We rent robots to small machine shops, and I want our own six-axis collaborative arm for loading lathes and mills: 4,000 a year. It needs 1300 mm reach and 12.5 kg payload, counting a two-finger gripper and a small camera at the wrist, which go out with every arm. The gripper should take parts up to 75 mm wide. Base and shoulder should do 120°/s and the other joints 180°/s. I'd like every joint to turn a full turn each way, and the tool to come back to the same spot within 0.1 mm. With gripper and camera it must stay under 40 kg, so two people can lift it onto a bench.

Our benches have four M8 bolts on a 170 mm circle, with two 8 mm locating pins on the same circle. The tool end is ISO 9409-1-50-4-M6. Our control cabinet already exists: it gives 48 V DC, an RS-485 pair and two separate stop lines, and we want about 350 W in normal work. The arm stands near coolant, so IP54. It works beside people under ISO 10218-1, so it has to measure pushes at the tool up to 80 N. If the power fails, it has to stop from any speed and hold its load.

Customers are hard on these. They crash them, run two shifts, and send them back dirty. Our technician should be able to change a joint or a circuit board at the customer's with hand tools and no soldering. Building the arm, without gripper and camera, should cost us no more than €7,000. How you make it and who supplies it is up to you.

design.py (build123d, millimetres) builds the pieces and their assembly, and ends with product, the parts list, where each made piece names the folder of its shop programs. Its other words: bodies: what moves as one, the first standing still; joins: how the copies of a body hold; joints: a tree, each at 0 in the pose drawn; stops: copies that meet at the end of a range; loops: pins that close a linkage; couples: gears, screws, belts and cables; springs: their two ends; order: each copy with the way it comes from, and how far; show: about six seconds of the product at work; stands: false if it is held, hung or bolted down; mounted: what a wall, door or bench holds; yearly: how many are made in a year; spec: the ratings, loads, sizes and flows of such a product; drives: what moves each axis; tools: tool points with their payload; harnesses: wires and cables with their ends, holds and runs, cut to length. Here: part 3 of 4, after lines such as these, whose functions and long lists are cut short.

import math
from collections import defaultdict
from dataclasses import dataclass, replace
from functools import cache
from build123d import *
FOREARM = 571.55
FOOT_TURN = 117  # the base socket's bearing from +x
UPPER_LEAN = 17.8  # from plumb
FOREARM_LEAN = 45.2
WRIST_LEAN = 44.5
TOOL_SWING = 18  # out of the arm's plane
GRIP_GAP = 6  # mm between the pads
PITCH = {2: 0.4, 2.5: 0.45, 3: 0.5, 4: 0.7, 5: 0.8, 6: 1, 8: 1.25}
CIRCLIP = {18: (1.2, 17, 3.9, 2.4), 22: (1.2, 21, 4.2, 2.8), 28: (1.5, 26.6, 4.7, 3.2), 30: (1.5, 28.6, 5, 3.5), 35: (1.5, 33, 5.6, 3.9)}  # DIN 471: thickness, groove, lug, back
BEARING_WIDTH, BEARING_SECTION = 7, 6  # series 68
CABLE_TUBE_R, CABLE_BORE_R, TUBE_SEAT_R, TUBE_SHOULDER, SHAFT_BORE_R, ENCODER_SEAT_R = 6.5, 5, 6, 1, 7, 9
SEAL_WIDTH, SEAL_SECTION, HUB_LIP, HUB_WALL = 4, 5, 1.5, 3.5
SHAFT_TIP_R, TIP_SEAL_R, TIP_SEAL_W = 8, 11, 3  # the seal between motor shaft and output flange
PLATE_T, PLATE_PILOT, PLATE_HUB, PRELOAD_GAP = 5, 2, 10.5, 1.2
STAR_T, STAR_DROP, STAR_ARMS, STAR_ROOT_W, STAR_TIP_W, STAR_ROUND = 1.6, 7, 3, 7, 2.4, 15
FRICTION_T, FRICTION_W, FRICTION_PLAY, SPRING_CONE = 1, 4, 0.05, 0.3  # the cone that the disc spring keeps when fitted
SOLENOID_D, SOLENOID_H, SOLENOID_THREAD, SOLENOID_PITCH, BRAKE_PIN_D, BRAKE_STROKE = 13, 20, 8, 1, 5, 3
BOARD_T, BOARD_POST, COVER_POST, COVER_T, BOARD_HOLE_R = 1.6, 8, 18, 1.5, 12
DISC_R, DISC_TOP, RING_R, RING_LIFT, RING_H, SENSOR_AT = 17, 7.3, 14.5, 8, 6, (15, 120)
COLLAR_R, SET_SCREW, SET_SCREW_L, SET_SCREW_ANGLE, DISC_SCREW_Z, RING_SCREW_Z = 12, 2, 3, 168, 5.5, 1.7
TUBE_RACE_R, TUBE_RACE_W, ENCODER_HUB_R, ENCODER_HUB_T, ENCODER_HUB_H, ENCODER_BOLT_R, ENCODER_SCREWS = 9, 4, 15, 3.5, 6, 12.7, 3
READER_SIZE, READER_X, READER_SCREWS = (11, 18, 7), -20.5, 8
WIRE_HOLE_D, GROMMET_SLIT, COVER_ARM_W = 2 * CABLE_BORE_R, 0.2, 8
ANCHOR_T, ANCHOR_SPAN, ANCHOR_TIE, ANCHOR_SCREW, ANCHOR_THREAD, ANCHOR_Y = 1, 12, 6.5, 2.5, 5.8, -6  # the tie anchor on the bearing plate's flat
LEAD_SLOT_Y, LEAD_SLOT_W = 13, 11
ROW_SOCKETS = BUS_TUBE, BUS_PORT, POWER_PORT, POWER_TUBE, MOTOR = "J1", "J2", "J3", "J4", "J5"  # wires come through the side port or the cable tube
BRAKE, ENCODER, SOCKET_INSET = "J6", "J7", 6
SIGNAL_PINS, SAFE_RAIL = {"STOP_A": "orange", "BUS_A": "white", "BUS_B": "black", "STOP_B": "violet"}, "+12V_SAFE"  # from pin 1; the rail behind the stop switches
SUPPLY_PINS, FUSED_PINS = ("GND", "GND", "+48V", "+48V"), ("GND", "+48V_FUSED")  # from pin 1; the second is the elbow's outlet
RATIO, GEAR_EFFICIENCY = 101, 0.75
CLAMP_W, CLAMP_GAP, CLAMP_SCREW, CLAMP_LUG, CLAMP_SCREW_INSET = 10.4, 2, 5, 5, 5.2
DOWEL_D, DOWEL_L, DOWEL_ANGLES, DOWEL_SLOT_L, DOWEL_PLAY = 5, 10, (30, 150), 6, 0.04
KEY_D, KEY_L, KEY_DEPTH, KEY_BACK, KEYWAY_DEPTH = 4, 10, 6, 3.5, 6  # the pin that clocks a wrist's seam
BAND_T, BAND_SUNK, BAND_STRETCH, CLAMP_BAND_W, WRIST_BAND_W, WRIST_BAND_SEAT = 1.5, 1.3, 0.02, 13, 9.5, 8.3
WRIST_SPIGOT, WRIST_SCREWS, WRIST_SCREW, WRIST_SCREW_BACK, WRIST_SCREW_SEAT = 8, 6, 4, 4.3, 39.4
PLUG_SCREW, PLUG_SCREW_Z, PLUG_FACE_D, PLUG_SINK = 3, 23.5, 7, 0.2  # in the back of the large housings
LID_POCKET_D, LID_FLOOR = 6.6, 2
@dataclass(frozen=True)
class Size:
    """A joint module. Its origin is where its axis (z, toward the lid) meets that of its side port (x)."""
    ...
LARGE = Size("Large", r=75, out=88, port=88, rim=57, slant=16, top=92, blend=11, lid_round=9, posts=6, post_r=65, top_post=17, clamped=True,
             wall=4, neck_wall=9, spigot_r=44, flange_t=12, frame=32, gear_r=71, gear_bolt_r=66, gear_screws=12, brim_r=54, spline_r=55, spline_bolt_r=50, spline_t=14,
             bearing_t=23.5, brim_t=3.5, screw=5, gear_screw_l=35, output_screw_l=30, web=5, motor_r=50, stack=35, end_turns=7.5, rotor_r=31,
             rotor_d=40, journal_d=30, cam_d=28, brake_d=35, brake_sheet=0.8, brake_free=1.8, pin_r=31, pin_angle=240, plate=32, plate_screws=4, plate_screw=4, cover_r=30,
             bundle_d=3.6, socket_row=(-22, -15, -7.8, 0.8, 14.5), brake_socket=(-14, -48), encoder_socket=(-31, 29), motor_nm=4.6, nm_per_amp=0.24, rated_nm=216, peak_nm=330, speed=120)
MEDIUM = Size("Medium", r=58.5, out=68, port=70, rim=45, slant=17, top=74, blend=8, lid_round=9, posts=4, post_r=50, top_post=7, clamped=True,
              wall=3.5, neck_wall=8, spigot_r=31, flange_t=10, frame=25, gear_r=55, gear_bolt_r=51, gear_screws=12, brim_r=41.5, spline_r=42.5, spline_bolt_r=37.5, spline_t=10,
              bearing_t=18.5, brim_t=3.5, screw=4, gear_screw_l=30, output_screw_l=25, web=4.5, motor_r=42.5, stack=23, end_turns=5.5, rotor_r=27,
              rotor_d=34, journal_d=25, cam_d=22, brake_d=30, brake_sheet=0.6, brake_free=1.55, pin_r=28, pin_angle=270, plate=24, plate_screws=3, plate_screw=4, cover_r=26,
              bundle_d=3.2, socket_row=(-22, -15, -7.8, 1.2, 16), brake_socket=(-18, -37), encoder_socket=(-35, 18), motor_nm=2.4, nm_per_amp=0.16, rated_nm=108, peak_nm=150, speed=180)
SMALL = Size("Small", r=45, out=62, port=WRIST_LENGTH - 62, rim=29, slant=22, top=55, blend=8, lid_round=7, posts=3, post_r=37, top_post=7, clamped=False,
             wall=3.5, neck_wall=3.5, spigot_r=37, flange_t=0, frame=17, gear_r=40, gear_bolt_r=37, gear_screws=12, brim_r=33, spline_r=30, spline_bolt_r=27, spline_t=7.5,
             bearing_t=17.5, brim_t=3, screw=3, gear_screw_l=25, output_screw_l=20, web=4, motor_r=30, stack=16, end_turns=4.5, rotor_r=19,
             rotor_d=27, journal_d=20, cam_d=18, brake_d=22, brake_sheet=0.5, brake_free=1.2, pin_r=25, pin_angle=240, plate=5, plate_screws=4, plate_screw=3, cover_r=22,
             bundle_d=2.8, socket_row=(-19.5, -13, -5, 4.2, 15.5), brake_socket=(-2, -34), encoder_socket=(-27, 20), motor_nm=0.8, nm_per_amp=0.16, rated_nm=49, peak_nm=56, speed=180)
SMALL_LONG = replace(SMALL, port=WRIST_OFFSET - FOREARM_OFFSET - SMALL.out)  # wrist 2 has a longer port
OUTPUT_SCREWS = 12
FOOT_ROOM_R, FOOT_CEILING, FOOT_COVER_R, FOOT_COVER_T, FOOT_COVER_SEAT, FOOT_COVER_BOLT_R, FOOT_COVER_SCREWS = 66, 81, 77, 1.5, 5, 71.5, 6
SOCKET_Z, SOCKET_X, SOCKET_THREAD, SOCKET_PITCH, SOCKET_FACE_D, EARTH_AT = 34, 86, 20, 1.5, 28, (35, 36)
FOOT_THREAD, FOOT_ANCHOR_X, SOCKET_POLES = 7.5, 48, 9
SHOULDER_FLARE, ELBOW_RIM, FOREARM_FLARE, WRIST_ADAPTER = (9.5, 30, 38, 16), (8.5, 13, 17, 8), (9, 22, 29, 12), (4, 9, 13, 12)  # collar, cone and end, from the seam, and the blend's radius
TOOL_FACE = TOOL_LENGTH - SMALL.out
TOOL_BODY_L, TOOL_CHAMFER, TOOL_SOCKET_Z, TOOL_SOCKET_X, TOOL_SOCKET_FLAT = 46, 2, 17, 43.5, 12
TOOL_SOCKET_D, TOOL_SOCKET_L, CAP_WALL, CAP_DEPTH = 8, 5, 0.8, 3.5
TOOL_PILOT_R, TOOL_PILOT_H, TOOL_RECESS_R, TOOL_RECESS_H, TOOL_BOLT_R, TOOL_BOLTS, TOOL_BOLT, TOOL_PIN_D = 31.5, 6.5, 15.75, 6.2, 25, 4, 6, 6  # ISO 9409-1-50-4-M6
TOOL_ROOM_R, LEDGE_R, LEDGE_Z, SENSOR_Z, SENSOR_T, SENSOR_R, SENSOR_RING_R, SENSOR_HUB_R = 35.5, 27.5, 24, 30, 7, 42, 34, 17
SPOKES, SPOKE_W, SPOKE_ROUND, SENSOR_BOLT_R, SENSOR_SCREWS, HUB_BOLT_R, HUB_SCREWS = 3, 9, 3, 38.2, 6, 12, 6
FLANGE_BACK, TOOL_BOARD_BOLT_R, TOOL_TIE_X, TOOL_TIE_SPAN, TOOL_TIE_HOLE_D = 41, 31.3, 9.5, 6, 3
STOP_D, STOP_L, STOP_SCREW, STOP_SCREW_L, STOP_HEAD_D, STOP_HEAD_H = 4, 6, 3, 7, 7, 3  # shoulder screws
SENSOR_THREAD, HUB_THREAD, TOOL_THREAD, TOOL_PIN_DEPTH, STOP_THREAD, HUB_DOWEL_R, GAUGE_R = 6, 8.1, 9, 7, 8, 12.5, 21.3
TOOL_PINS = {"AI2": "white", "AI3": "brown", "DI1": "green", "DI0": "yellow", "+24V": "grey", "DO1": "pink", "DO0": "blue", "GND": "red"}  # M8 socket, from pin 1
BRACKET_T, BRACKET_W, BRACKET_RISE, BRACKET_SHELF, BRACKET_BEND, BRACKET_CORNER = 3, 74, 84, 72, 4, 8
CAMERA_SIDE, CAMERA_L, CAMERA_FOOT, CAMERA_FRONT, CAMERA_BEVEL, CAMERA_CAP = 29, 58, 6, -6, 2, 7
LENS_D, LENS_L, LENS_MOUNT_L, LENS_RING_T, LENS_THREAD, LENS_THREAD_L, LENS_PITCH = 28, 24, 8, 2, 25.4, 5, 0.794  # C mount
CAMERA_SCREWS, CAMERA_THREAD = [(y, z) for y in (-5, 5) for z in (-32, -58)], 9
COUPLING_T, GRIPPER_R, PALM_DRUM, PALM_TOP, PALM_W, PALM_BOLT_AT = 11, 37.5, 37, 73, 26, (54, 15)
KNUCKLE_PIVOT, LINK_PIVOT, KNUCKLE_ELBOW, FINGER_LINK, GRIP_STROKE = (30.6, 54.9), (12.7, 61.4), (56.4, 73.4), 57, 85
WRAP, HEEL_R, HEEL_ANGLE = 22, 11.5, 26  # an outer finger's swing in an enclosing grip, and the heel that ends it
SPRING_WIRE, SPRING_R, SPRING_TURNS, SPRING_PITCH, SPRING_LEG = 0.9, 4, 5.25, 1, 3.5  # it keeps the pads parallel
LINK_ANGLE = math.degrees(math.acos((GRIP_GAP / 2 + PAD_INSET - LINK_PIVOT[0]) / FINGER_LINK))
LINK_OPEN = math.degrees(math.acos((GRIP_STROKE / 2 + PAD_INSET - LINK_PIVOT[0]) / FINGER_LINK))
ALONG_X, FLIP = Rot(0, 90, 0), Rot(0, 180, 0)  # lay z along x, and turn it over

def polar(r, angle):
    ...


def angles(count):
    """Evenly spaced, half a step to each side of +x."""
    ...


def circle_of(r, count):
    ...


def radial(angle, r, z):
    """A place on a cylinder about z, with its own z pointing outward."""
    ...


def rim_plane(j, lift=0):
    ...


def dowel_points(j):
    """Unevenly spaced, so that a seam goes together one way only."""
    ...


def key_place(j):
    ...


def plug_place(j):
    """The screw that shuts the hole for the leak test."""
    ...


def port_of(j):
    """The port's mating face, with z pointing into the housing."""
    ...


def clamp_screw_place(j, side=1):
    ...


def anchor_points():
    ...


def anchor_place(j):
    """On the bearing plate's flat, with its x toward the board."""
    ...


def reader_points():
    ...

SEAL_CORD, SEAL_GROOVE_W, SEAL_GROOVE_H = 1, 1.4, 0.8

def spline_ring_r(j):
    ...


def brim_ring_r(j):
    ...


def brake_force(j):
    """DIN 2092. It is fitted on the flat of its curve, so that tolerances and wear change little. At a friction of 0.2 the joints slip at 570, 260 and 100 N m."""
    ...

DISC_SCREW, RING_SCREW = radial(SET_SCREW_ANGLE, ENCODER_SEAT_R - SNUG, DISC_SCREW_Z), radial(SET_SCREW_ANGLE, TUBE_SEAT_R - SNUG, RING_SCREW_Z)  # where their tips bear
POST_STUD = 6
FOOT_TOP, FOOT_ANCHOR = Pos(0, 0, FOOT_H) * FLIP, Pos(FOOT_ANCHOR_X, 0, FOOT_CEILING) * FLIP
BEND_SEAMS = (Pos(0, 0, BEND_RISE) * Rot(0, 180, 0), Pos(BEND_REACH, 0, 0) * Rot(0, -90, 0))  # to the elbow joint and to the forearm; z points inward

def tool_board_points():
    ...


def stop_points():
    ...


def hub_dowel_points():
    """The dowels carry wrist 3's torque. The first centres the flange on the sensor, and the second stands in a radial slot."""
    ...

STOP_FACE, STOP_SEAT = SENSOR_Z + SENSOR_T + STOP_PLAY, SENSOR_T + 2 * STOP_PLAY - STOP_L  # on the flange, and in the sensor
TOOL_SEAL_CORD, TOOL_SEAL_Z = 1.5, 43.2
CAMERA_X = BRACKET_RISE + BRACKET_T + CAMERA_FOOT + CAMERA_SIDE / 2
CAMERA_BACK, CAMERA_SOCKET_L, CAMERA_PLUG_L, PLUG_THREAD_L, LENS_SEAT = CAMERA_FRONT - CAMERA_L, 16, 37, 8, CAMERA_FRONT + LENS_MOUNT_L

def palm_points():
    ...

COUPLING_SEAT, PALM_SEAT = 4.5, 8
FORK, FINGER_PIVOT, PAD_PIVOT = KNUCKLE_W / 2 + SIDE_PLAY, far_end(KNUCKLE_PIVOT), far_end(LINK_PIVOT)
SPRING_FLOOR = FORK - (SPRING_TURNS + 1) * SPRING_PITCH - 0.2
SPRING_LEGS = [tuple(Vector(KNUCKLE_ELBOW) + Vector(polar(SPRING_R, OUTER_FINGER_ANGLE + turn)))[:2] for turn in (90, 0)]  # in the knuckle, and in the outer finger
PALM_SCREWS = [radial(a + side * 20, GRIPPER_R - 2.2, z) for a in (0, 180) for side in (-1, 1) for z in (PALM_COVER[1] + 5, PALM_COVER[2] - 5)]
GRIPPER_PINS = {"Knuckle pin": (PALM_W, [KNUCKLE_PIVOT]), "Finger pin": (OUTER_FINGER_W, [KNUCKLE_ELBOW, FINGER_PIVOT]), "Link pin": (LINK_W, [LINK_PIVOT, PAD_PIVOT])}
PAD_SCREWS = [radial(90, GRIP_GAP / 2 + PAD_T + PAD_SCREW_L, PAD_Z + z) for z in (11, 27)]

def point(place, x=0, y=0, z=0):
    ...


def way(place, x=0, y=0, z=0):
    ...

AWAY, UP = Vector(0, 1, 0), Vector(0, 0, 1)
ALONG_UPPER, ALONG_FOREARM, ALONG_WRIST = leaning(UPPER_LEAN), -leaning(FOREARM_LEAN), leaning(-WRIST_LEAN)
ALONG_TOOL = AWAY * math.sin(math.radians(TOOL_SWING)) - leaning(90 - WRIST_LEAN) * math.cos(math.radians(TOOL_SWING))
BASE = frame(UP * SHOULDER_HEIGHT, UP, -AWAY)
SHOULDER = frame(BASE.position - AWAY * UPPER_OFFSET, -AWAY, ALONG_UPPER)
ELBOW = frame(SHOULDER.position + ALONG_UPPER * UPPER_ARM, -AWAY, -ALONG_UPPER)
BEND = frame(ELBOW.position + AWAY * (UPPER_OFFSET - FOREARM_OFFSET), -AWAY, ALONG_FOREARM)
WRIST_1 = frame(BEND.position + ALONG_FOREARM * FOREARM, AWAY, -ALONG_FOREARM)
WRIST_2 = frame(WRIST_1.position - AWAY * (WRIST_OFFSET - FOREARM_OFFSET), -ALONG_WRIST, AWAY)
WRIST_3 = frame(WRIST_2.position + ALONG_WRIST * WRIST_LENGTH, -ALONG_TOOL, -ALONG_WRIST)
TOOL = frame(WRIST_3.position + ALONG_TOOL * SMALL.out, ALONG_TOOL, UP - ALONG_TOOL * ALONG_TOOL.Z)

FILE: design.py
FACE = TOOL * Pos(0, 0, TOOL_FACE)
COUPLING = FACE * Pos(0, 0, BRACKET_T)
PALM = COUPLING * Pos(0, 0, COUPLING_T)
FOOT = Rot(0, 0, FOOT_TURN)
FOOT_SEAM = FOOT * FOOT_TOP
UPPER = SHOULDER * port_of(LARGE) * FLIP
FORE = BEND * BEND_SEAMS[1] * FLIP


@dataclass(frozen=True)
class Module:
    name: str
    size: Size
    place: Location
    seam: Location  # the female seam that its output flange stands in
    housing_link: str
    output_link: str
    axis: Vector
    angle: float
    travel: float = 360


LINKS = ["foot", "shoulder link", "upper arm", "forearm", "wrist 1 link", "wrist 2 link", "tool"]
MODULES = [
    Module("base", LARGE, BASE, FOOT_SEAM, "shoulder link", "foot", UP, 90 - FOOT_TURN),
    Module("shoulder", LARGE, SHOULDER, BASE * port_of(LARGE), "upper arm", "shoulder link", -AWAY, -90 - UPPER_LEAN),
    Module("elbow", MEDIUM, ELBOW, BEND * BEND_SEAMS[0], "upper arm", "forearm", -AWAY, 180 + UPPER_LEAN - FOREARM_LEAN, 165),
    Module("wrist 1", SMALL, WRIST_1, WRIST_2 * port_of(SMALL_LONG), "forearm", "wrist 1 link", -AWAY, FOREARM_LEAN + WRIST_LEAN - 270),
    Module("wrist 2", SMALL_LONG, WRIST_2, WRIST_3 * port_of(SMALL), "wrist 1 link", "wrist 2 link", ALONG_WRIST, -90 - TOOL_SWING),
    Module("wrist 3", SMALL, WRIST_3, TOOL, "wrist 2 link", "tool", ALONG_TOOL, 0),
]

# ================================================================ parts list
GREY, BLUE, BRIGHT, BLACK, BRIGHT_STEEL = "#77797d paint", "#a6c4e4 plastic", "aluminium", "#17171c paint", "zinc steel"
PIECES = {}


def thread(male, d, start, end, pitch=None):
    return {"male": male, "d": d, "pitch": pitch or PITCH[d], "from": list(start), "to": list(end)}


def made(name, material, finish, **more):
    PIECES[name] = {"folder": name.lower().replace(" ", "_"), "material": material, "finish": finish, **more}


def bought(name, sold_as, material, finish, grams, **more):
    PIECES[name] = {"bought": sold_as, "material": material, "finish": finish, "grams": grams, **more}


GRAMS = {"circular spline": (400, 162, 70), "output inner ring": (680, 300, 148), "output outer ring": (1100, 520, 285), "flexspline": (250, 150, 62),
         "wave generator": (400, 165, 50), "stator": (1120, 480, 175), "end winding": (135, 65, 22), "rotor": (470, 240, 68),
         "bearing inner ring": (10, 9, 7), "bearing outer ring": (15, 13, 11), "brake spring": (3, 2, 1.2)}

for column, j in enumerate((LARGE, MEDIUM, SMALL)):
    grams = {kind: row[column] for kind, row in GRAMS.items()}
    made(f"{j.name} housing", "aluminium A356", GREY)  # castings leave the foundry in the T6 temper
    made(f"{j.name} lid", "PC-ABS", BLUE)
    made(f"{j.name} gasket", "foam", "black rubber")  # closed-cell EPDM
    made(f"{j.name} band", "rubber NBR", "black rubber")
    made(f"{j.name} wear ring", "PTFE", "#d2d3d6 plastic")
    made(f"{j.name} output flange", "aluminium 7075-T6", BRIGHT)
    made(f"{j.name} cable tube", "aluminium 6061-T6", BRIGHT)
    made(f"{j.name} motor shaft", "alloy steel 42CrMo4", "steel")
    made(f"{j.name} bearing plate", "aluminium 6061-T6", BRIGHT)
    made(f"{j.name} brake star", "alloy steel 42CrMo4", "blackened steel")
    made(f"{j.name} friction washer", "phosphor bronze", "bronze")
    made(f"{j.name} cover plate", "aluminium 5052-H32", BRIGHT)
    made(f"{j.name} drive board", "FR4", "green")
    if j.clamped:
        made(f"{j.name} clamp", "alloy steel 42CrMo4", "zinc steel")
    for kind in ("circular spline", "output inner ring", "output outer ring", "flexspline", "wave generator"):
        bought(f"{j.name} {kind}", f"strain wave reducer, hat type, high torque, frame {j.frame}, 100 to 1, with sealed crossed roller bearing", "alloy steel", "bright steel", grams[kind])
    PIECES[f"{j.name} output inner ring"]["threads"] = [thread(False, j.screw, (*p, j.spline + j.spline_t), (*p, j.output_seat + j.output_screw_l + 2))
                                                        for p in circle_of(j.spline_bolt_r, OUTPUT_SCREWS)]
    motor = f"frameless servo motor {2 * j.motor_r:g} x {j.stack:g}, 48 V, {j.motor_nm} N m peak, {j.nm_per_amp} N m/A, {j.speed * RATIO / 6:.0f} rpm"
    bought(f"{j.name} stator", motor, "laminated silicon steel", "steel", grams["stator"])
    bought(f"{j.name} end winding", motor, "copper", "copper", grams["end winding"])
    bought(f"{j.name} rotor", motor, "steel ring with neodymium magnets", "nickel", grams["rotor"])
    for kind in ("bearing inner ring", "bearing outer ring"):
        number = 6800 + j.journal_d // 5
        bought(f"{j.name} {kind}", f"sealed ball bearing {number}-2RS, {j.journal_d} x {2 * j.race_r:g} x {BEARING_WIDTH}", "bearing steel", "ground steel", grams[kind])
    bought(f"{j.name} shaft seal", f"rotary shaft seal {j.journal_d} x {j.journal_d + 2 * SEAL_SECTION} x {SEAL_WIDTH}, nbr", "rubber NBR", "black rubber", 2.5)
    bought(f"{j.name} preload spring", f"wave spring washer for a {2 * j.race_r:g} bore, 50 N", "spring steel", "bright steel", 0.9, flexible=True)
    bought(f"{j.name} brake spring", f"disc spring washer {j.brake_d + 2 * FRICTION_W} x {j.brake_d + 0.2} x {j.brake_sheet}, free height {j.brake_free}, {round(brake_force(j), -1):.0f} N at {j.brake_fitted:.1f}",
           "spring steel", "bright steel", grams["brake spring"], flexible=True)
    bought(f"{j.name} wire grommet", f"split strain relief grommet for a {WIRE_HOLE_D} hole, bore {j.bundle_d}", "rubber EPDM", "black rubber", 0.5)
    PIECES[f"{j.name} spline O-ring"] = {"bought": f"ORING {2 * spline_ring_r(j) - SEAL_CORD:g}x{SEAL_CORD}"}
    PIECES[f"{j.name} brim O-ring"] = {"bought": f"ORING {2 * brim_ring_r(j) - SEAL_CORD:g}x{SEAL_CORD}"}
made("Long wrist housing", "aluminium A356", GREY)
made("Elbow bend", "aluminium A356", GREY)
for name in ("Foot", "Upper tube", "Shoulder flare", "Elbow rim", "Forearm tube", "Forearm flare", "Wrist adapter", "Tool housing"):
    made(name, "aluminium 6061-T6", BRIGHT)
made("Sensor body", "aluminium 7075-T6", BRIGHT)
made("Tool flange", "aluminium 7075-T6", BRIGHT)
made("Foot cover", "aluminium 5052-H32", BRIGHT)
made("Camera bracket", "aluminium 5052-H32", BRIGHT)
made("Tool board", "FR4", "green")
made("Encoder hub", "aluminium 6061-T6", BRIGHT)
made("Tie anchor", "galvanised steel DX51D", "zinc steel")
for name, weight in (("Tube bearing inner ring", 1.3), ("Tube bearing outer ring", 1.8)):
    bought(name, f"shielded ball bearing 6701-ZZ, {2 * TUBE_SEAT_R} x {2 * TUBE_RACE_R} x {TUBE_RACE_W}", "bearing steel", "ground steel", weight)
bought("Tip seal", f"rotary shaft seal {2 * SHAFT_TIP_R} x {2 * TIP_SEAL_R} x {TIP_SEAL_W}, nbr", "rubber NBR", "black rubber", 1.3)
bought("Stop screw", f"shoulder screw {STOP_D} x {STOP_L}, M{STOP_SCREW}, 12.9", "alloy steel 12.9", "blackened steel", 1.7, threads=[thread(True, STOP_SCREW, (0, 0, 0), (0, 0, -STOP_SCREW_L))])
PIECES["Set screw"] = {"bought": f"ISO4026 M{SET_SCREW}x{SET_SCREW_L}"}
for d, (thickness, groove, *_) in CIRCLIP.items():
    bought(f"Circlip {d}", f"shaft circlip DIN 471 {d} x {thickness}, groove {groove} x {thickness + 0.1:.1f}", "spring steel", "blackened spring steel", round(d * d / 300, 1), flexible=True)
for length in (BOARD_POST, COVER_POST, SMALL.top_post, LARGE.top_post):
    bought(f"Standoff M3x{length}", f"male-female hexagon standoff M3 x {length} + {POST_STUD}, 5.5 across flats, brass", "brass", "nickel", round(0.22 * length, 1),
           threads=[thread(True, 3, (0, 0, 0), (0, 0, -POST_STUD)), thread(False, 3, (0, 0, length), (0, 0, length - POST_STUD))])
SOLENOID = f"tubular pull solenoid 12 V 2 W with return spring and hardened {BRAKE_PIN_D} mm pin, stroke {BRAKE_STROKE}"
bought("Brake solenoid", SOLENOID, "zinc steel", "zinc steel", 14, threads=[thread(True, SOLENOID_THREAD, (0, 0, 0), (0, 0, -PLATE_T), SOLENOID_PITCH)])
bought("Brake pin", SOLENOID, "hardened steel", "steel", 5)
bought("Code disc", "reflective code disc 34 on a hub, bore 18, 1024 lines", "aluminium", "black paint", 5,
       threads=[thread(False, SET_SCREW, point(DISC_SCREW, z=COLLAR_R - ENCODER_SEAT_R), point(DISC_SCREW))])
bought("Optical reader", "reflective optical encoder module 3.3 V, three channels", "epoxy", "#5a4036 plastic", 0.1)
bought("Magnet ring", "magnetic ring 29 of an absolute encoder, bore 12", "steel with bonded ferrite", "black magnetic rim on steel", 14,
       threads=[thread(False, SET_SCREW, point(RING_SCREW, z=COLLAR_R - TUBE_SEAT_R), point(RING_SCREW))])
bought("Magnetic reader", "read head of an absolute magnetic encoder, 3.3 V, 19 bit, SSI", "potted PBT", "#5a4036 plastic", 3,
       threads=[thread(False, 2, (*p, 0), (*p, -5.5)) for p in reader_points()])
BASE_SOCKET_TAIL, TOOL_SOCKET_TAIL, TOOL_SOCKET_PITCH = 14, 7, 0.5
bought("Base socket", "M23 panel socket, 8 poles of 8 A and earth, M20 x 1.5 thread, with seal", "brass", "nickel", 70,
       threads=[thread(True, SOCKET_THREAD, (0, 0, 0), (0, 0, -BASE_SOCKET_TAIL), SOCKET_PITCH)])
bought("Tool socket", "M8 panel socket, 8 poles, 1.5 A, M8 x 0.5 thread, with seal and leads", "brass", "nickel", 6,
       threads=[thread(True, 8, (0, 0, 0), (0, 0, -TOOL_SOCKET_TAIL), TOOL_SOCKET_PITCH)])
bought("Socket cap", "push-on protective cap for an M8 socket", "LDPE", "#e4e4e0 plastic", 0.4)
TOOL_SEAL_R = SENSOR_R - 0.62
PIECES["Tool O-ring"] = {"bought": f"ORING 81x{TOOL_SEAL_CORD}"}
bought("Strain gauge", "foil strain gauge, T rosette as a half bridge, 1000 ohm, matched to aluminium, with leads", "polyimide", "#b9772a plastic", 0.02)
bought("Camera", f"smart camera, {CAMERA_SIDE} x {CAMERA_SIDE} x {CAMERA_L}, C mount, PoE 48 V 6 W, M12 socket", "zinc die casting", BLACK, 145,
       threads=[thread(False, 4, (BRACKET_RISE + BRACKET_T, *p), (BRACKET_RISE + BRACKET_T + CAMERA_THREAD, *p)) for p in CAMERA_SCREWS]
       + [thread(True, 12, (CAMERA_X, 0, CAMERA_BACK - 5), (CAMERA_X, 0, CAMERA_BACK - CAMERA_SOCKET_L), 1),
          thread(False, LENS_THREAD, (CAMERA_X, 0, LENS_SEAT), (CAMERA_X, 0, LENS_SEAT - LENS_THREAD_L), LENS_PITCH)])
bought("Camera lens", "C mount lens, 12 mm, with locking screws", "aluminium", BLACK, 45, threads=[thread(True, LENS_THREAD, (0, 0, 0), (0, 0, -LENS_THREAD_L), LENS_PITCH)])
bought("Lens ring", f"C mount extension ring, {LENS_RING_T} mm", "aluminium", BRIGHT, 0.6)
bought("Camera plug", "M12 plug, 8 poles, X-coded, moulded", "PUR", "black plastic", 22, threads=[thread(False, 12, (0, 0, 0), (0, 0, PLUG_THREAD_L), 1)])
GRIPPER = "adaptive two-finger servo gripper with worm gearbox, 24 V, stroke 85, 235 N"
for name, weight in (("Gripper palm", 496), ("Gripper worm", 24), ("Gripper outer finger", 30), ("Gripper link", 22), ("Gripper finger", 20)):
    bought(name, GRIPPER, "aluminium", BLACK, weight)
bought("Gripper knuckle", GRIPPER, "aluminium", BRIGHT, 23)
bought("Gripper spring", GRIPPER, "spring steel", "bright steel", 0.7)
for name, (length, _) in GRIPPER_PINS.items():
    bought(name, GRIPPER, "stainless steel", "bright steel", round(0.155 * length, 1))
bought("Gripper pad", GRIPPER, "silicone", "#8a8c90 plastic", 2)
bought("Gripper screw", GRIPPER, "stainless steel", "bright steel", 0.2)
bought("Palm screw", GRIPPER, "alloy steel", "blackened steel", 0.2)
bought("Gripper coupling", "gripper coupling for ISO 9409-1-50-4-M6, with contacts and cable", "aluminium", BLACK, 125,
       threads=[thread(False, 5, (*p, COUPLING_T), (*p, 1)) for p in palm_points()])

# ================================================================ copies, joints and order of assembly
PLACES, BODIES = defaultdict(list), {link: [] for link in LINKS}
JOINS, JOINTS, COUPLES, LOOPS, STOPS, SPRINGS, DRIVES, ORDER = [], [], [], [], [], [], [], []


def put(piece, body, place):
    PLACES[piece].append(place)
    BODIES.setdefault(body, []).append(f"{piece}-{len(PLACES[piece])}")
    return BODIES[body][-1]


def put_screws(d, length, body, places, **more):
    """Those that go into metal are set with threadlocker, but for the lids' and the earth screw."""
    PIECES[f"Screw M{d}x{length}"] = {"bought": f"ISO4762 M{d}x{length}", **more}
    return [put(f"Screw M{d}x{length}", body, place) for place in places]


def put_dowels(d, length, body, places, pressed_in):
    PIECES[f"Dowel {d}x{length}"] = {"bought": f"ISO2338 {d}x{length}"}
    pins = [put(f"Dowel {d}x{length}", body, place) for place in places]
    JOINS.extend([pin, pressed_in, "press"] for pin in pins)
    return pins


def step(copies, place, z=1, travel=40):
    """Fits copies along the z of a place, from that side."""
    return {"put": [copies] if isinstance(copies, str) else copies, "from": way(place, z=z), "travel": travel}


def group(name, first, *steps):
    ORDER.append({"group": name, "steps": [{"put": [first]}, *steps]})
    return f"@{name}"


def hinge(name, on, moves, at, axis, **more):
    JOINTS.append({"name": name, "type": "hinge", "on": on, "moves": moves, "at": list(at), "axis": list(axis), **more})


def seam_dowels(j, body, male, piece):
    """The step that presses in a male seam's dowels, or its key."""
    if j.clamped:
        return step(put_dowels(DOWEL_D, DOWEL_L, body, [male * Pos(*p, -DOWEL_L / 2) for p in dowel_points(j)], piece), male, -1, 15)
    return step(put_dowels(KEY_D, KEY_L, body, [male * key_place(j) * Pos(0, 0, -KEY_DEPTH)], piece), male * key_place(j), 1, 15)


def fit_anchor(body, place):
    """A tie anchor, and the steps that screw it on."""
    anchor = put("Tie anchor", body, place)
    return anchor, [step(anchor, place, 1, 10), step(put_screws(ANCHOR_SCREW, 6, body, [place * Pos(*p, ANCHOR_T) for p in anchor_points()]), place, 1, 10)]


def build_module(m):
    """Places the pieces of one joint, and builds it aside. Returns its copies by kind."""
    j, at, case, output, spin = m.size, m.place, m.housing_link, m.output_link, f"{m.name} rotor"
    out, c = m.seam * FLIP * Pos(0, 0, j.out), {}
    deep = j.top + j.out

    def own(kind, body, z=0, place=at):
        c[kind] = put(f"{j.name} {kind}", body, place * Pos(0, 0, z))
        return c[kind]

    def common(piece, body, place):
        c[piece] = put(piece, body, place)
        return c[piece]

    def posts(length, z):
        return [put(f"Standoff M3x{length}", case, at * Rot(0, 0, a) * Pos(j.post_r, 0, z)) for a in angles(j.posts)]

    def set_on(piece, body, z, tip):
        head = at * Pos(0, 0, z) * tip * Pos(0, 0, SET_SCREW_L)
        return step(common(piece, body, at * Pos(0, 0, z)), at, 1, 50), step(put("Set screw", body, head), head, 1, 8)

    c["housing"] = put("Long wrist housing" if j is SMALL_LONG else f"{j.name} housing", case, at)
    front, rear = ([own("bearing inner ring", spin, z), own("bearing outer ring", case, z)] for z in (j.front, j.rear))
    washers = [own("friction washer", spin, z) for z in (j.star - FRICTION_T, j.star + STAR_T)]
    clips = [put(f"Circlip {d}", spin, at * Pos(0, 0, z)) for d, z in ((j.brake_d, j.brake_clip), (j.cam_d, j.cam - CIRCLIP[j.cam_d][0]))]
    shaft = group(f"{m.name} shaft", own("motor shaft", spin), step(own("rotor", spin), at, 1, deep), step(washers[0], at),
                  step(own("brake star", f"{m.name} brake star", j.star, at * Rot(0, 0, j.pin_angle + 180 / STAR_ARMS)), at), step(washers[1], at),
                  step(own("brake spring", spin, j.brake_clip - (j.brake_fitted + j.brake_free) / 2), at),
                  step(clips[0], at), step(rear, at), step(front, at, -1, 60))
    flange = group(f"{m.name} output", own("output flange", output, place=out), step(own("cable tube", output, place=out), at),
                   step(common("Tip seal", output, out * Pos(0, 0, j.spline) * FLIP), at, 1, deep), seam_dowels(j, output, m.seam * FLIP, c["output flange"]))
    c["anchor"], anchoring = fit_anchor(case, at * anchor_place(j))
    plate = group(f"{m.name} plate", own("bearing plate", case), *anchoring)
    steady = [common(f"Tube bearing {ring} ring", body, at * Pos(0, 0, j.cover - ENCODER_HUB_H)) for ring, body in (("inner", output), ("outer", case))]
    hub = group(f"{m.name} hub", common("Encoder hub", case, at * Pos(0, 0, j.cover)), step(steady, at, -1, 10))
    board = group(f"{m.name} board", own("drive board", case, j.board),
                  step(common("Optical reader", case, at * Rot(0, 0, SENSOR_AT[1]) * Pos(SENSOR_AT[0], 0, j.board_top)), at, 1, 10))
    cover = group(f"{m.name} cover", own("cover plate", case, j.cover), step(hub, at, -1, 10),
                  step(put_screws(2, 5, case, [at * Pos(*p, j.cover + COVER_T) for p in circle_of(ENCODER_BOLT_R, ENCODER_SCREWS)]), at, 1, 10),
                  step(common("Magnetic reader", case, at * Pos(0, 0, j.cover)), at, -1, 10),
                  step(put_screws(2, 6, case, [at * Pos(*p, j.cover + COVER_T) for p in reader_points()]), at, 1, 10))
    windings = [own("end winding", case, place=at * Pos(0, 0, j.stator) * FLIP), own("end winding", case, j.stator + j.stack)]
    gear = [own("flexspline", case), own("output outer ring", case), own("output inner ring", output, place=out), own("circular spline", output, place=out), own("wave generator", spin)]
    brake_at = at * Pos(*polar(j.pin_r, j.pin_angle), j.plate + PLATE_T)
    brake = [common("Brake solenoid", case, brake_at), common("Brake pin", f"{m.name} brake pin", brake_at)]
    c["module"] = group(
        f"{m.name} joint", c["housing"], step([own("stator", case), *windings], at, 1, deep), step(own("shaft seal", case, j.seal), at, -1, 60),
        step(shaft, at, 1, deep), step(own("preload spring", case, j.rear + BEARING_WIDTH), at, 1, 60), step(plate, at, 1, 70),
        step(put_screws(j.plate_screw, 12, case, [at * Pos(*p, j.plate + PLATE_T) for p in circle_of(j.plate_bolt_r, j.plate_screws)]), at, 1, 70),
        step(own("brim O-ring", case, j.gear_seat - SEAL_GROOVE_H / 2), at, -1, 60), step(gear, at, -1, 60),
        step(put_screws(j.screw, j.gear_screw_l, case, [at * Pos(*p, j.bearing) * FLIP for p in circle_of(j.gear_bolt_r, j.gear_screws)]), at, -1, 65),
        step(clips[1], at, -1),
        step(own("spline O-ring", output, j.spline + SEAL_GROOVE_H / 2), at, -1), step(flange, at, -1, deep),
        step(put_screws(j.screw, j.output_screw_l, output, [out * Pos(*p, j.output_seat) * FLIP for p in circle_of(j.spline_bolt_r, OUTPUT_SCREWS)]), at, -1),
        step(own("wear ring", case, j.end), at, -1), step(brake, at, 1, 70), step(posts(BOARD_POST, j.plate + PLATE_T), at, 1, 60), step(board, at, 1, 60),
        step(posts(COVER_POST, j.board_top), at, 1, 50), *set_on("Code disc", spin, j.board_top, DISC_SCREW),
        *set_on("Magnet ring", output, j.ring, RING_SCREW), step(cover, at), step(posts(j.top_post, j.cover + COVER_T), at))
    JOINS.extend([[c["stator"], c["housing"], "glue"], [c["rotor"], c["motor shaft"], "glue"], [c["Tip seal"], c["output flange"], "press"],
                  [c["cable tube"], c["output flange"], "glue"], [steady[1], c["Encoder hub"], "press"], [c["Optical reader"], c["drive board"], "solder"],
                  [c["shaft seal"], c["housing"], "press"], [c["wear ring"], c["housing"], "snap"],
                  [front[1], c["housing"], "glue"], [front[0], c["motor shaft"], "press"], [rear[0], c["motor shaft"], "press"], *([clip, c["motor shaft"], "snap"] for clip in clips)])

    inner, outer = sorted((case, output), key=LINKS.index)
    hinge(m.name, inner, outer, at.position, m.axis, range=[round(-m.travel - m.angle), round(m.travel - m.angle)])
    hinge(spin, case, spin, at.position, m.axis)
    hinge(f"{m.name} brake slip", spin, f"{m.name} brake star", at.position, m.axis, holds_by=[washers[1], c["brake star"]])
    JOINTS.append({"name": f"{m.name} brake", "type": "slide", "on": case, "moves": f"{m.name} brake pin", "at": point(brake_at), "axis": way(at, z=-1), "range": [0, BRAKE_STROKE]})
    STOPS.extend({"joint": f"{m.name} brake", "at": end, "between": brake[::-1]} for end in (0, BRAKE_STROKE))
    COUPLES.append({"follows": spin, "drive": m.name, "ratio": RATIO if inner == case else -RATIO, "between": [c["wave generator"], c["circular spline"]], "unit": True})
    DRIVES.append({"joint": m.name, "by": [c["stator"], c["rotor"]], "rated": j.rated_nm, "peak": j.peak_nm, "speed": j.speed, "brake": True})
    DRIVES.append({"joint": f"{m.name} brake", "by": brake, "rated": 2, "peak": 5, "speed": 100})  # it only pulls, and its own spring pushes
    return c


def close_seam(j, body, seam):
    """Clamps or screws a seam, and stretches its band over it."""
    if j.clamped:
        halves = [seam, seam * Rot(0, 0, 180)]
        ORDER.extend({"put": [put(f"{j.name} clamp", body, half)], "from": way(half, y=1), "travel": j.r + 10} for half in halves)
        heads = [half * clamp_screw_place(j) * Pos(0, 0, CLAMP_LUG) for half in halves]
        ORDER.extend(step(put_screws(CLAMP_SCREW, 16, body, [head]), head, 1, 50) for head in heads)
        start = -CLAMP_BAND_W / 2
    else:
        heads = [seam * radial(a + 30, WRIST_SCREW_SEAT, WRIST_SCREW_BACK) for a in angles(WRIST_SCREWS)]
        ORDER.extend(step(put_screws(WRIST_SCREW, 10, body, [head]), head, 1, 20) for head in heads)
        start = WRIST_BAND_SEAT - WRIST_BAND_W
    ORDER.append({"put": [put(f"{j.name} band", body, seam * Pos(0, 0, start))], "in_place": "opened"})


def build_link(name, body, place, far_seam, near, far):
    """A tube with its two welded ends, each as (piece, size, steps). The dowels go in after welding and anodising."""
    tube = put(f"{name} tube", body, place * Pos(0, 0, near[2][2]))
    steps, pins = [], []
    for (piece, j, _), end in ((near, place), (far, far_seam * FLIP)):
        copy = put(piece, body, end)
        JOINS.append([copy, tube, "weld"])
        steps.append(step(copy, end, -1))
        pins.append(seam_dowels(j, body, end, copy))
    return group(f"{name.lower()} link", tube, *steps, *pins)


def build_tool():
    flange, sensor = put("Tool flange", "tool", TOOL), put("Sensor body", "tool", TOOL * Pos(0, 0, SENSOR_Z))
    gauges = [put("Strain gauge", "tool", TOOL * Rot(0, 0, k * 360 / SPOKES) * side) for side in GAUGE_FACES.values() for k in range(SPOKES)]
    JOINS.extend([gauge, sensor, "glue"] for gauge in gauges)
    gauged = group("force sensor", sensor, step(gauges[:SPOKES], TOOL, 1, 10), step(gauges[SPOKES:], TOOL, -1, 10))
    pins = put_dowels(DOWEL_D, DOWEL_L, "tool", [TOOL * Pos(*p, SENSOR_Z + SENSOR_T - DOWEL_L / 2) for p in hub_dowel_points()], flange)
    pinned = group("pinned flange", flange, step(pins, TOOL, -1, 15), {"put": [put("Tool O-ring", "tool", TOOL * Pos(0, 0, TOOL_SEAL_Z))], "in_place": "opened"})
    return group("tool unit", put("Tool housing", "tool", TOOL), step(gauged, TOOL),
                 step(put_screws(3, 12, "tool", [TOOL * Pos(*p, SENSOR_Z + SENSOR_T) for p in circle_of(SENSOR_BOLT_R, SENSOR_SCREWS)]), TOOL), step(pinned, TOOL),
                 step(put_screws(4, 14, "tool", [TOOL * Pos(*p, SENSOR_Z) * FLIP for p in circle_of(HUB_BOLT_R, HUB_SCREWS)]), TOOL, -1, 50),
                 step([put("Stop screw", "tool", TOOL * Pos(*p, STOP_FACE) * FLIP) for p in stop_points()], TOOL, -1, 50),
                 step(put("Tool board", "tool", TOOL_BOARD), TOOL, -1),
                 step(put_screws(2.5, 6, "tool", [TOOL_BOARD * Pos(*p, BOARD_T) for p in tool_board_points()]), TOOL, -1), step(put("Tool socket", "tool", TOOL_SOCKET), TOOL_SOCKET))


def build_gripper():
    """Each side has five bars. A spring, wound up by 55 degrees, holds the outer finger on its stop, and the pads close in parallel;
    work that meets the inner link first swings it off the stop, and the finger curls round the work."""
    unit = [put("Gripper palm", "tool", PALM), put("Gripper worm", "gripper worm", PALM), *(put("Palm screw", "tool", PALM * seat) for seat in PALM_SCREWS)]
    hinge("gripper worm", "tool", "gripper worm", PALM.position, ALONG_TOOL)
    for side, place in (("left", PALM), ("right", PALM * Rot(0, 0, 180))):
        c = {part: put(f"Gripper {part}", f"{side} {part}", place) for part in ("knuckle", "outer finger", "link", "finger")}
        knuckle, outer, link, finger = (f"{side} {part}" for part in c)
        spring = put("Gripper spring", knuckle, place)
        unit += [*c.values(), spring, put("Gripper pad", finger, place), *(put("Gripper screw", finger, place * seat) for seat in PAD_SCREWS)]
        for (pin, (length, pivots)), body in zip(GRIPPER_PINS.items(), (knuckle, outer, link)):
            unit += [put(pin, body, place * Pos(-length / 2, *pivot) * ALONG_X) for pivot in pivots]
        axis, shut = way(place, x=-1), -math.degrees(GRIP_GAP / 2 / FINGER_LINK)
        span = [round(shut, 1), round(LINK_ANGLE - LINK_OPEN, 1)]
        hinge("grip" if side == "left" else knuckle, "tool", knuckle, point(place, 0, *KNUCKLE_PIVOT), axis, range=span)
        hinge(outer, knuckle, outer, point(place, 0, *KNUCKLE_ELBOW), axis, range=[0, WRAP], after={"grip": 20})
        hinge(link, "tool", link, point(place, 0, *LINK_PIVOT), axis)
        hinge(finger, outer, finger, point(place, 0, *FINGER_PIVOT), axis)
        LOOPS.append({"between": [finger, link], "at": point(place, 0, *PAD_PIVOT), "axis": axis})
        STOPS.extend({"joint": outer, "at": end, "between": [c["outer finger"], c["knuckle"]]} for end in (0, WRAP))
        SPRINGS.append({"copy": spring, "from": [knuckle, point(place, SPRING_FLOOR - SPRING_LEG, *SPRING_LEGS[0])], "to": [outer, point(place, FORK + SPRING_LEG, *SPRING_LEGS[1])]})
    COUPLES.append({"follows": "gripper worm", "drive": "grip", "ratio": WORM_RATIO, "between": ["Gripper worm-1", "Gripper knuckle-1"], "unit": True})
    COUPLES.append({"follows": "right knuckle", "drive": "gripper worm", "ratio": 1 / WORM_RATIO, "between": ["Gripper knuckle-2", "Gripper worm-1"], "unit": True})
    DRIVES.append({"joint": "grip", "by": ["Gripper palm-1", "Gripper worm-1"], "rated": 10, "peak": 26, "speed": 75, "brake": True})
    return unit


PARALLEL = {"left outer finger": 0, "right outer finger": 0}  # in a parallel grip their springs keep them on the stops
TOOL_BOARD, TOOL_SOCKET, WORM_RATIO = TOOL * Pos(0, 0, LEDGE_Z) * Rot(180, 0, 0), TOOL * radial(180, TOOL_SOCKET_X, TOOL_SOCKET_Z), 50
GAUGE_FACES = {name: Pos(GAUGE_R, 0, SENSOR_Z + SENSOR_T / 2) * Rot(turn, 0, 0) * Pos(0, 0, across / 2)
               for name, turn, across in (("front", 0, SENSOR_T), ("back", 180, SENSOR_T), ("left", -90, SPOKE_W), ("right", 90, SPOKE_W))}
BASE_SOCKET, EARTH = FOOT * radial(0, SOCKET_X, SOCKET_Z), FOOT * Pos(*EARTH_AT, FOOT_CEILING) * FLIP
CAMERA_PLUG = FACE * Pos(CAMERA_X, 0, CAMERA_BACK - CAMERA_SOCKET_L + PLUG_THREAD_L) * FLIP
INSIDE = [build_module(m) for m in MODULES]
base, shoulder, elbow, wrist_1, wrist_2, wrist_3 = (copies["module"] for copies in INSIDE)
upper_link = build_link("Upper", "upper arm", UPPER, ELBOW * port_of(MEDIUM), ("Shoulder flare", LARGE, SHOULDER_FLARE), ("Elbow rim", MEDIUM, ELBOW_RIM))
fore_link = build_link("Forearm", "forearm", FORE, WRIST_1 * port_of(SMALL), ("Forearm flare", MEDIUM, FOREARM_FLARE), ("Wrist adapter", SMALL, WRIST_ADAPTER))
tool_unit = build_tool()
foot_anchor, foot_anchoring = fit_anchor("foot", FOOT * FOOT_ANCHOR)

ORDER += [{"put": [put("Foot", "foot", FOOT)]}, step(put("Base socket", "foot", BASE_SOCKET), BASE_SOCKET),
          step(put_screws(4, 6, "foot", [EARTH * Pos(0, 0, 0.8)]), EARTH, 1, 20), *foot_anchoring]
for what, j, body, seam, side in ((base, LARGE, "foot", FOOT_SEAM, -1), (shoulder, LARGE, "shoulder link", MODULES[1].seam, -1),
                                  (upper_link, LARGE, "upper arm", SHOULDER * port_of(LARGE), -1), (elbow, MEDIUM, "upper arm", ELBOW * port_of(MEDIUM), 1),
                                  (put("Elbow bend", "forearm", BEND), MEDIUM, "forearm", MODULES[2].seam, 1), (fore_link, MEDIUM, "forearm", BEND * BEND_SEAMS[1], -1),
                                  (wrist_1, SMALL, "forearm", WRIST_1 * port_of(SMALL), 1), (wrist_2, SMALL, "wrist 1 link", MODULES[3].seam, 1),
                                  (wrist_3, SMALL, "wrist 2 link", MODULES[4].seam, 1), (tool_unit, SMALL, "tool", TOOL, 1)):
    ORDER.append(step(what, seam, side, 20))
    close_seam(j, body, seam)
FOOT_COVER = FOOT * Pos(0, 0, FOOT_COVER_SEAT - FOOT_COVER_T)
ORDER += [step(put("Foot cover", "foot", FOOT_COVER), FOOT, -1, 10),
          step(put_screws(3, 8, "foot", [FOOT_COVER * Pos(p) * FLIP for p in circle_of(FOOT_COVER_BOLT_R, FOOT_COVER_SCREWS)]), FOOT, -1, 15)]
for m, copies in zip(MODULES, INSIDE):
    j = m.size
    copies["lid"] = put(f"{j.name} lid", m.housing_link, m.place)
    copies["wire grommet"] = put(f"{j.name} wire grommet", m.housing_link, m.place * Pos(0, 0, j.cover))
    ORDER.append({"put": [copies["wire grommet"]], "in_place": "opened"})
    ORDER += [step(put(f"{j.name} gasket", m.housing_link, m.place * Pos(0.3, 0, 0.3 * math.tan(math.radians(j.slant))) * rim_plane(j).location), m.place, 1, 70), step(copies["lid"], m.place, 1, 70),
              step(put_screws(3, 6, m.housing_link, [m.place * Pos(*p, j.lid_seat + LID_FLOOR) for p in circle_of(j.post_r, j.posts)], finish=BRIGHT_STEEL), m.place, 1, 20)]
for m in MODULES[:2]:
    plug = m.place * plug_place(LARGE)
    ORDER.append(step(put_screws(PLUG_SCREW, 6, m.housing_link, [plug], finish=BRIGHT_STEEL), plug, 1, 10))
ORDER.append(step(put("Socket cap", "tool", TOOL_SOCKET * Pos(0, 0, TOOL_SOCKET_L)), TOOL_SOCKET, 1, 10))

JOINS.append(["Socket cap-1", "Tool socket-1", "press"])
SHELF = FACE * Pos(BRACKET_RISE, 0, 0) * ALONG_X
camera_unit = group("camera unit", put("Camera bracket", "tool", FACE), step(put("Camera", "tool", FACE), SHELF),
                    step(put_screws(4, 10, "tool", [FACE * Pos(BRACKET_RISE, *p) * Rot(0, -90, 0) for p in CAMERA_SCREWS]), SHELF, -1, 15),
                    step(put("Lens ring", "tool", FACE * Pos(CAMERA_X, 0, LENS_SEAT)), FACE, 1, 10), step(put("Camera lens", "tool", FACE * Pos(CAMERA_X, 0, LENS_SEAT + LENS_RING_T)), FACE, 1, 10))
coupling = group("pinned coupling", put("Gripper coupling", "tool", COUPLING),
                 step(put_dowels(TOOL_PIN_D, 14, "tool", [COUPLING * Pos(-TOOL_BOLT_R, 0, -9)], "Gripper coupling-1"), FACE, -1, 15))
ORDER += [step(camera_unit, FACE, 1, 20), step(coupling, FACE, 1, 20),
          step(put_screws(TOOL_BOLT, 14, "tool", [COUPLING * Pos(*p, COUPLING_SEAT) for p in circle_of(TOOL_BOLT_R, TOOL_BOLTS)]), FACE), step(build_gripper(), FACE, 1, 20),
          step(put_screws(5, 16, "tool", [PALM * Pos(*p, PALM_SEAT) for p in palm_points()]), FACE, 1, 60), step(put("Camera plug", "tool", CAMERA_PLUG), CAMERA_PLUG, 1, 15)]


# ================================================================ wiring
# 48 V, 7.3 A usual and 12.8 A peak, comes from the cabinet, which has the mains fuse, the current limit and, on the arm's side of its contactors, the braking resistor.
# It runs from the base socket from board to board on two wires a pole, beside the RS-485 pair and two stop lines. A 5 A fuse on the elbow's board guards the wires beyond it:
# one a pole in the forearm, on a two-pin plug that fits no other socket, and two thinner ones in the wrists.
# The cabinet's two-channel safety relay feeds each stop line with 48 V, fused at 0.1 A. The stop button opens both, after a fixed 0.5 s in which the drives may slow down, and then the 48 V.
# Either line alone takes the supply from every gate driver and brake coil, whatever the controllers do and whatever a sinking arm feeds back: the inverters stop, and the springs push the pins out.
# Each drive board makes 12 V, 1 A for its gate drivers and brake, and 3.3 V, 0.5 A for its controller and encoders.
#   motor: three half bridges, J5 (peak 18, 12.5 and 4.6 A by size); brake: low-side switch, J6; output encoder: J7; motor encoder: on the board
# The tool board makes 24 V, 0.6 A for the tool socket (J2), and 3.3 V for the six gauge bridges (two each on J3 to J5).
# Camera and gripper have cables of their own, strapped to the outside.
HARNESSES = []
MOTOR_WIRES, FOREARM_FUSE, TERMINAL_AMPS = {"Large": "AWG16", "Medium": "AWG18", "Small": "AWG20"}, 5, 16
FREE = {"Large": {MOTOR: 102, BRAKE: 40, ENCODER: 32, POWER_TUBE: 78, BUS_TUBE: 94, POWER_PORT: 52, BUS_PORT: 40},  # free lengths to each socket
        "Medium": {MOTOR: 92, BRAKE: 38, ENCODER: 30, POWER_TUBE: 56, BUS_TUBE: 74, POWER_PORT: 52, BUS_PORT: 40},
        "Small": {MOTOR: 80, BRAKE: 34, ENCODER: 23, POWER_TUBE: 43, BUS_TUBE: 59, POWER_PORT: 48, BUS_PORT: 40}}


def socket(k, ref, **more):
    return {"board": INSIDE[k]["drive board"], "ref": ref, **more}


def plug_top(j, ref):
    return j.board_top + (20.5 if j.clamped and ref == MOTOR else 7 if ref == BUS_PORT else 16.5)


def arch(at, start, end, z):
    """Half a circle that stands on two places at height z."""
    (x0, y0), (x1, y1), r = start, end, math.dist(start, end) / 2
    return [point(at, x0 + (x1 - x0) * (1 - across) / 2, y0 + (y1 - y0) * (1 - across) / 2, z + r * up) for across, up in (polar(1, a) for a in (0, 45, 90, 135))]


def bridge_nets(number):
    return "+3V3", "GND", f"GAUGE{number}P", f"GAUGE{number}N"


def unit_leads(name, after, unit, way_there, length, plug, wires):
    HARNESSES.append({"name": name, "after": after, "ends": {"unit": {"by": "lead", **unit}, "plug": plug}, "runs": [["unit", length, *way_there, "plug"]],
                      "wires": [[net, f"unit.{n}", f"plug.{n}", wire, amps] for n, (net, wire, amps) in enumerate(wires, 1)]})


def wire_module(k):
    m, c = MODULES[k], INSIDE[k]
    j, at, after = m.size, m.place, f"@{m.name} cover"
    size, free = MOTOR_WIRES[j.name], FREE[j.name]
    riser = (j.edge_x + 4, j.sockets[MOTOR][1] - 13)
    unit_leads(f"{m.name} motor", c["stator"], {"on": c["end winding"], "at": point(at, math.sqrt((j.motor_r - 3) ** 2 - LEAD_SLOT_Y ** 2), LEAD_SLOT_Y, j.lead_z), "out": way(at, x=1), "row": way(at, y=1)},
               [point(at, j.barrel_r - 1, LEAD_SLOT_Y, j.lead_z - 0.5), point(at, riser[0] + 1, LEAD_SLOT_Y - 1, j.lead_z + 5), point(at, riser[0] + 1, riser[1] + 2, j.board),
                *arch(at, riser, j.sockets[MOTOR], plug_top(j, MOTOR) + 2)], free[MOTOR], socket(k, MOTOR, after=after, **({"amps": TERMINAL_AMPS} if j.clamped else {})),
               [(phase, f"{size} silicone {colour}", j.amps) for phase, colour in zip("UVW", ("yellow", "green", "blue"))])
    start, top = polar(j.pin_r + 2, j.pin_angle), j.plate + PLATE_T + SOLENOID_H
    unit_leads(f"{m.name} brake", after, {"on": c["Brake solenoid"], "at": point(at, *start, top), "out": way(at, z=1), "row": way(at, x=1)},
               arch(at, start, j.brake_socket, top + 2)[1:], free[BRAKE], socket(k, BRAKE), [(SAFE_RAIL, "AWG26 silicone red", 0.17), ("BRAKE", "AWG26 silicone black", 0.17)])
    z = j.cover - READER_SIZE[2] / 2
    unit_leads(f"{m.name} encoder", after, {"on": c["Magnetic reader"], "at": point(at, READER_X, READER_SIZE[1] / 2, z), "out": way(at, y=1), "row": way(at, x=1)},
               [point(at, *j.encoder_socket, z - 0.5)], free[ENCODER], socket(k, ENCODER),
               [(net, f"AWG30 PTFE {colour}", 0.02) for net, colour in (("+3V3", "red"), ("GND", "black"), ("CLOCK", "yellow"), ("DATA", "white"))])


KEYED = "the like sockets of a board are in parallel, so either will do"


def tube_side(k, name):
    """A harness's end that comes up the cable tube, and through the grommet: ends, hold, branches, and its way out of the joint."""
    j, at = MODULES[k].size, MODULES[k].place
    ends = {f"{name} {kind}": socket(k, ref, keyed=KEYED) for kind, ref in (("power", POWER_TUBE), ("bus", BUS_TUBE))}
    hold = {"by": INSIDE[k]["wire grommet"], "at": point(at, z=j.cover + COVER_T), "along": way(at, z=1), "after": INSIDE[k]["wire grommet"]}
    high = min(j.cover + 18, j.top - 6.5)
    runs = [[name, FREE[j.name][end["ref"]], *(point(at, share * j.sockets[end["ref"]][0], share * j.sockets[end["ref"]][1], high) for share in (0.3, 0.7)), label] for label, end in ends.items()]
    return ends, hold, runs, [point(at, z=z) for z in (j.tube_top - 10, 0, j.wire_mouth)]


def anchored(anchor, place, bundle_d):
    return {"tie": anchor, "at": point(place, ANCHOR_TIE, 0, ANCHOR_T + bundle_d / 2), "along": way(place, x=1)}


def port_side(k, name, slack=False):
    """An end that comes in at the side port, is tied to the anchor, and goes over the board's flat edge. In a wrist it lies in a coil, which shares the twist."""
    j, at = MODULES[k].size, MODULES[k].place
    ends = {f"{name} {kind}": socket(k, ref, keyed=KEYED) for kind, ref in (("power", POWER_PORT), ("bus", BUS_PORT))}
    x, y = j.edge_x + 4, j.sockets[POWER_PORT][1]
    risers = {POWER_PORT: (x, y + 7), BUS_PORT: (x, y - 2)}
    runs = [[name, FREE[j.name][end["ref"]], *arch(at, risers[end["ref"]], j.sockets[end["ref"]], plug_top(j, end["ref"]) + 2), label] for label, end in ends.items()]
    loop = [(0, -6, -1), (2, -1, -14), (5, 12, -19), (6, 25, -9), (7, 25, 6), (5, 15, 12), (3, 5, 6), (7, 0, 0)]
    straight = [(0, ANCHOR_Y, min(12, j.plate + 2)), (4, ANCHOR_Y / 2, 2), (12, 0, 0)]
    return ends, anchored(INSIDE[k]["anchor"], at * anchor_place(j), j.bundle_d + 0.4), runs, [point(at, x + out, *p) for out, *p in (loop if slack else straight)]


def foot_side(name):
    tail = point(BASE_SOCKET, z=-BASE_SOCKET_TAIL)
    ends = {"socket": {"on": "Base socket-1", "by": "solder", "at": tail, "out": way(BASE_SOCKET, z=-1),
                       "pins": {str(n): point(BASE_SOCKET, *p, -BASE_SOCKET_TAIL) for n, p in enumerate(circle_of(5, SOCKET_POLES), 1)}},
            "earth": {"on": "Screw M4x6-1", "by": "ring M4", "at": point(EARTH), "out": way(FOOT, x=-1), "row": way(EARTH, z=1)}}
    runs = [["socket", 66, point(FOOT, 60, 0, SOCKET_Z + 4), point(FOOT, 57, 0, FOOT_CEILING - 14), point(FOOT, 52, 0, FOOT_CEILING - 6), name],
            ["socket", 145, point(FOOT, 40, 8, SOCKET_Z), point(FOOT, 6, 28, SOCKET_Z + 12), point(FOOT, 0, EARTH_AT[1], FOOT_CEILING - 12), "earth"]]
    return ends, anchored(foot_anchor, FOOT * FOOT_ANCHOR, LARGE.bundle_d + 0.4), runs, [point(FOOT, x, 0, z) for x, z in ((31, 73), (27, 56), (14, 42), (1, 54), (0, 72))]


def tool_side(name):
    """The wires are tied to the board, and lie in a loop, so that they can be plugged in before the tool unit goes on."""
    hold = {"tie": "Tool board-1", "at": point(TOOL_BOARD, TOOL_TIE_X, 0, BOARD_T + SMALL.bundle_d / 2 + 0.2), "along": way(TOOL_BOARD, x=-1)}
    loop = [(0, -2, 6.5), (-12, -10, 9), (-24, -5, 11), (-25, 11, 12), (-10, 22, 12), (6, 18, 10), (6, 7, 6.5), (0, 0, 11)]
    return {"tool": {"board": "Tool board-1", "ref": "J1"}}, hold, [[name, 9, "tool"]], [point(TOOL_BOARD, *p) for p in loop]


def link_harness(title, joined, near, far, between, length, size, amps, tail_of=None, twisted=False, fused=False):
    """Supply, bus and stop lines, from one board to the next; it is finished and tested on the bench, since both plugs pass the cable tube and the cover plate.
    Through a joint that turns all round, its fine-stranded wires lie loose, and slide on each other and on the anodised tube; in the long links they are twisted in pairs.
    If the stretch along the axis takes all the twist, that is 2300 degrees a metre in base and shoulder, where AWG20 bears 2550, and 3300 in a wrist, where AWG24 bears 3440.
    As the tail of a joint it is plugged and tied there on the bench, and its other end follows when the seam is joined."""
    owner = {} if tail_of is None else INSIDE[tail_of]
    for ends, hold, *_ in (near, far):
        if owner and hold.get("tie") != owner["anchor"]:
            for later in (hold, *ends.values()):
                later.setdefault("after", joined)
    ends = near[0] | far[0]
    cores = [(net, f"{size} PTFE flex {'black' if net == 'GND' else 'red'}", amps / 2, f"power.{n}") for n, net in enumerate(SUPPLY_PINS, 1) if not fused]
    cores += [(net, f"AWG28 PTFE flex {colour}", 0.06, f"bus.{n}") for n, (net, colour) in enumerate(SIGNAL_PINS.items(), 1) if "tool" not in ends or net.startswith("BUS")]
    wires = [[net, f"socket.{n}" if "socket" in ends else f"near {pin}", f"tool.{n}" if "tool" in ends else f"far {pin}", wire, current] for n, (net, wire, current, pin) in enumerate(cores, 1)]
    if fused:
        wires += [["GND", "near power.1", "far power.1", f"{size} PTFE flex black", amps], ["+48V_FUSED>+48V", "near power.2", "far power.3", f"{size} PTFE flex red", amps]]
    trunk = ["near", length, *near[3], *between, *far[3][::-1], "far"]
    branches = [{"via": run, "cover": "twisted"} if run[-1].endswith("bus") else run for run in near[2] + far[2]]
    HARNESSES.append({"name": title, "after": f"@{MODULES[tail_of].name} board" if owner else joined, "ends": ends, "holds": {"near": near[1], "far": far[1]},
                      "runs": [{"via": trunk, "cover": "twisted"} if twisted else trunk, *branches],
                      "wires": wires + [["PE", f"socket.{SOCKET_POLES}", "earth.1", "AWG18 silicone green-yellow"]] * ("earth" in ends)})


for k in range(len(MODULES)):
    wire_module(k)
ROUND_THE_BEND = [point(BEND, 0, 0, 45), point(BEND, 14, 0, 14), point(BEND, 60), point(BEND, FOREARM - 100)]
link_harness("foot to base", base, foot_side("near"), tube_side(0, "far"), [], 268, "AWG20", 7.3)
link_harness("base to shoulder", shoulder, port_side(0, "near"), tube_side(1, "far"), [], 240, "AWG20", 6, tail_of=0)
link_harness("upper arm", elbow, port_side(1, "near"), port_side(2, "far"), [], 560, "AWG20", 4, tail_of=1, twisted=True)
link_harness("forearm", wrist_1, tube_side(2, "near"), port_side(3, "far"), ROUND_THE_BEND, 740, "AWG20", 3, tail_of=3, twisted=True, fused=True)
link_harness("wrist 1 to wrist 2", wrist_2, tube_side(3, "near"), port_side(4, "far", True), [], 235, "AWG24", 2, tail_of=4)
link_harness("wrist 2 to wrist 3", wrist_3, tube_side(4, "near"), port_side(5, "far", True), [], 229, "AWG24", 1.2, tail_of=5)
link_harness("wrist 3 to tool", wrist_3, tube_side(5, "near"), tool_side("far"), [], 235, "AWG24", 0.4)

TOOL_SOCKET_END = TOOL_SOCKET_TAIL - TOOL_SOCKET_X, 0, LEDGE_Z - TOOL_SOCKET_Z
unit_leads("tool socket", "Tool socket-1", {"on": "Tool socket-1", "at": point(TOOL_BOARD, *TOOL_SOCKET_END), "out": way(TOOL, x=1),
                                            "pins": {str(n): point(TOOL_BOARD * Pos(TOOL_SOCKET_END), 0, *p) for n, p in enumerate(circle_of(1.6, 8), 1)}},
           [point(TOOL_BOARD, -26, 4, 7), point(TOOL_BOARD, -23, 13, 6), point(TOOL_BOARD, -20, 22, 6)], 42, {"board": "Tool board-1", "ref": "J2", "fitted_in_place": True},
           [(net, f"AWG28 PTFE {colour}", 0.6 if net in ("+24V", "GND") else 0.1) for net, colour in TOOL_PINS.items()])
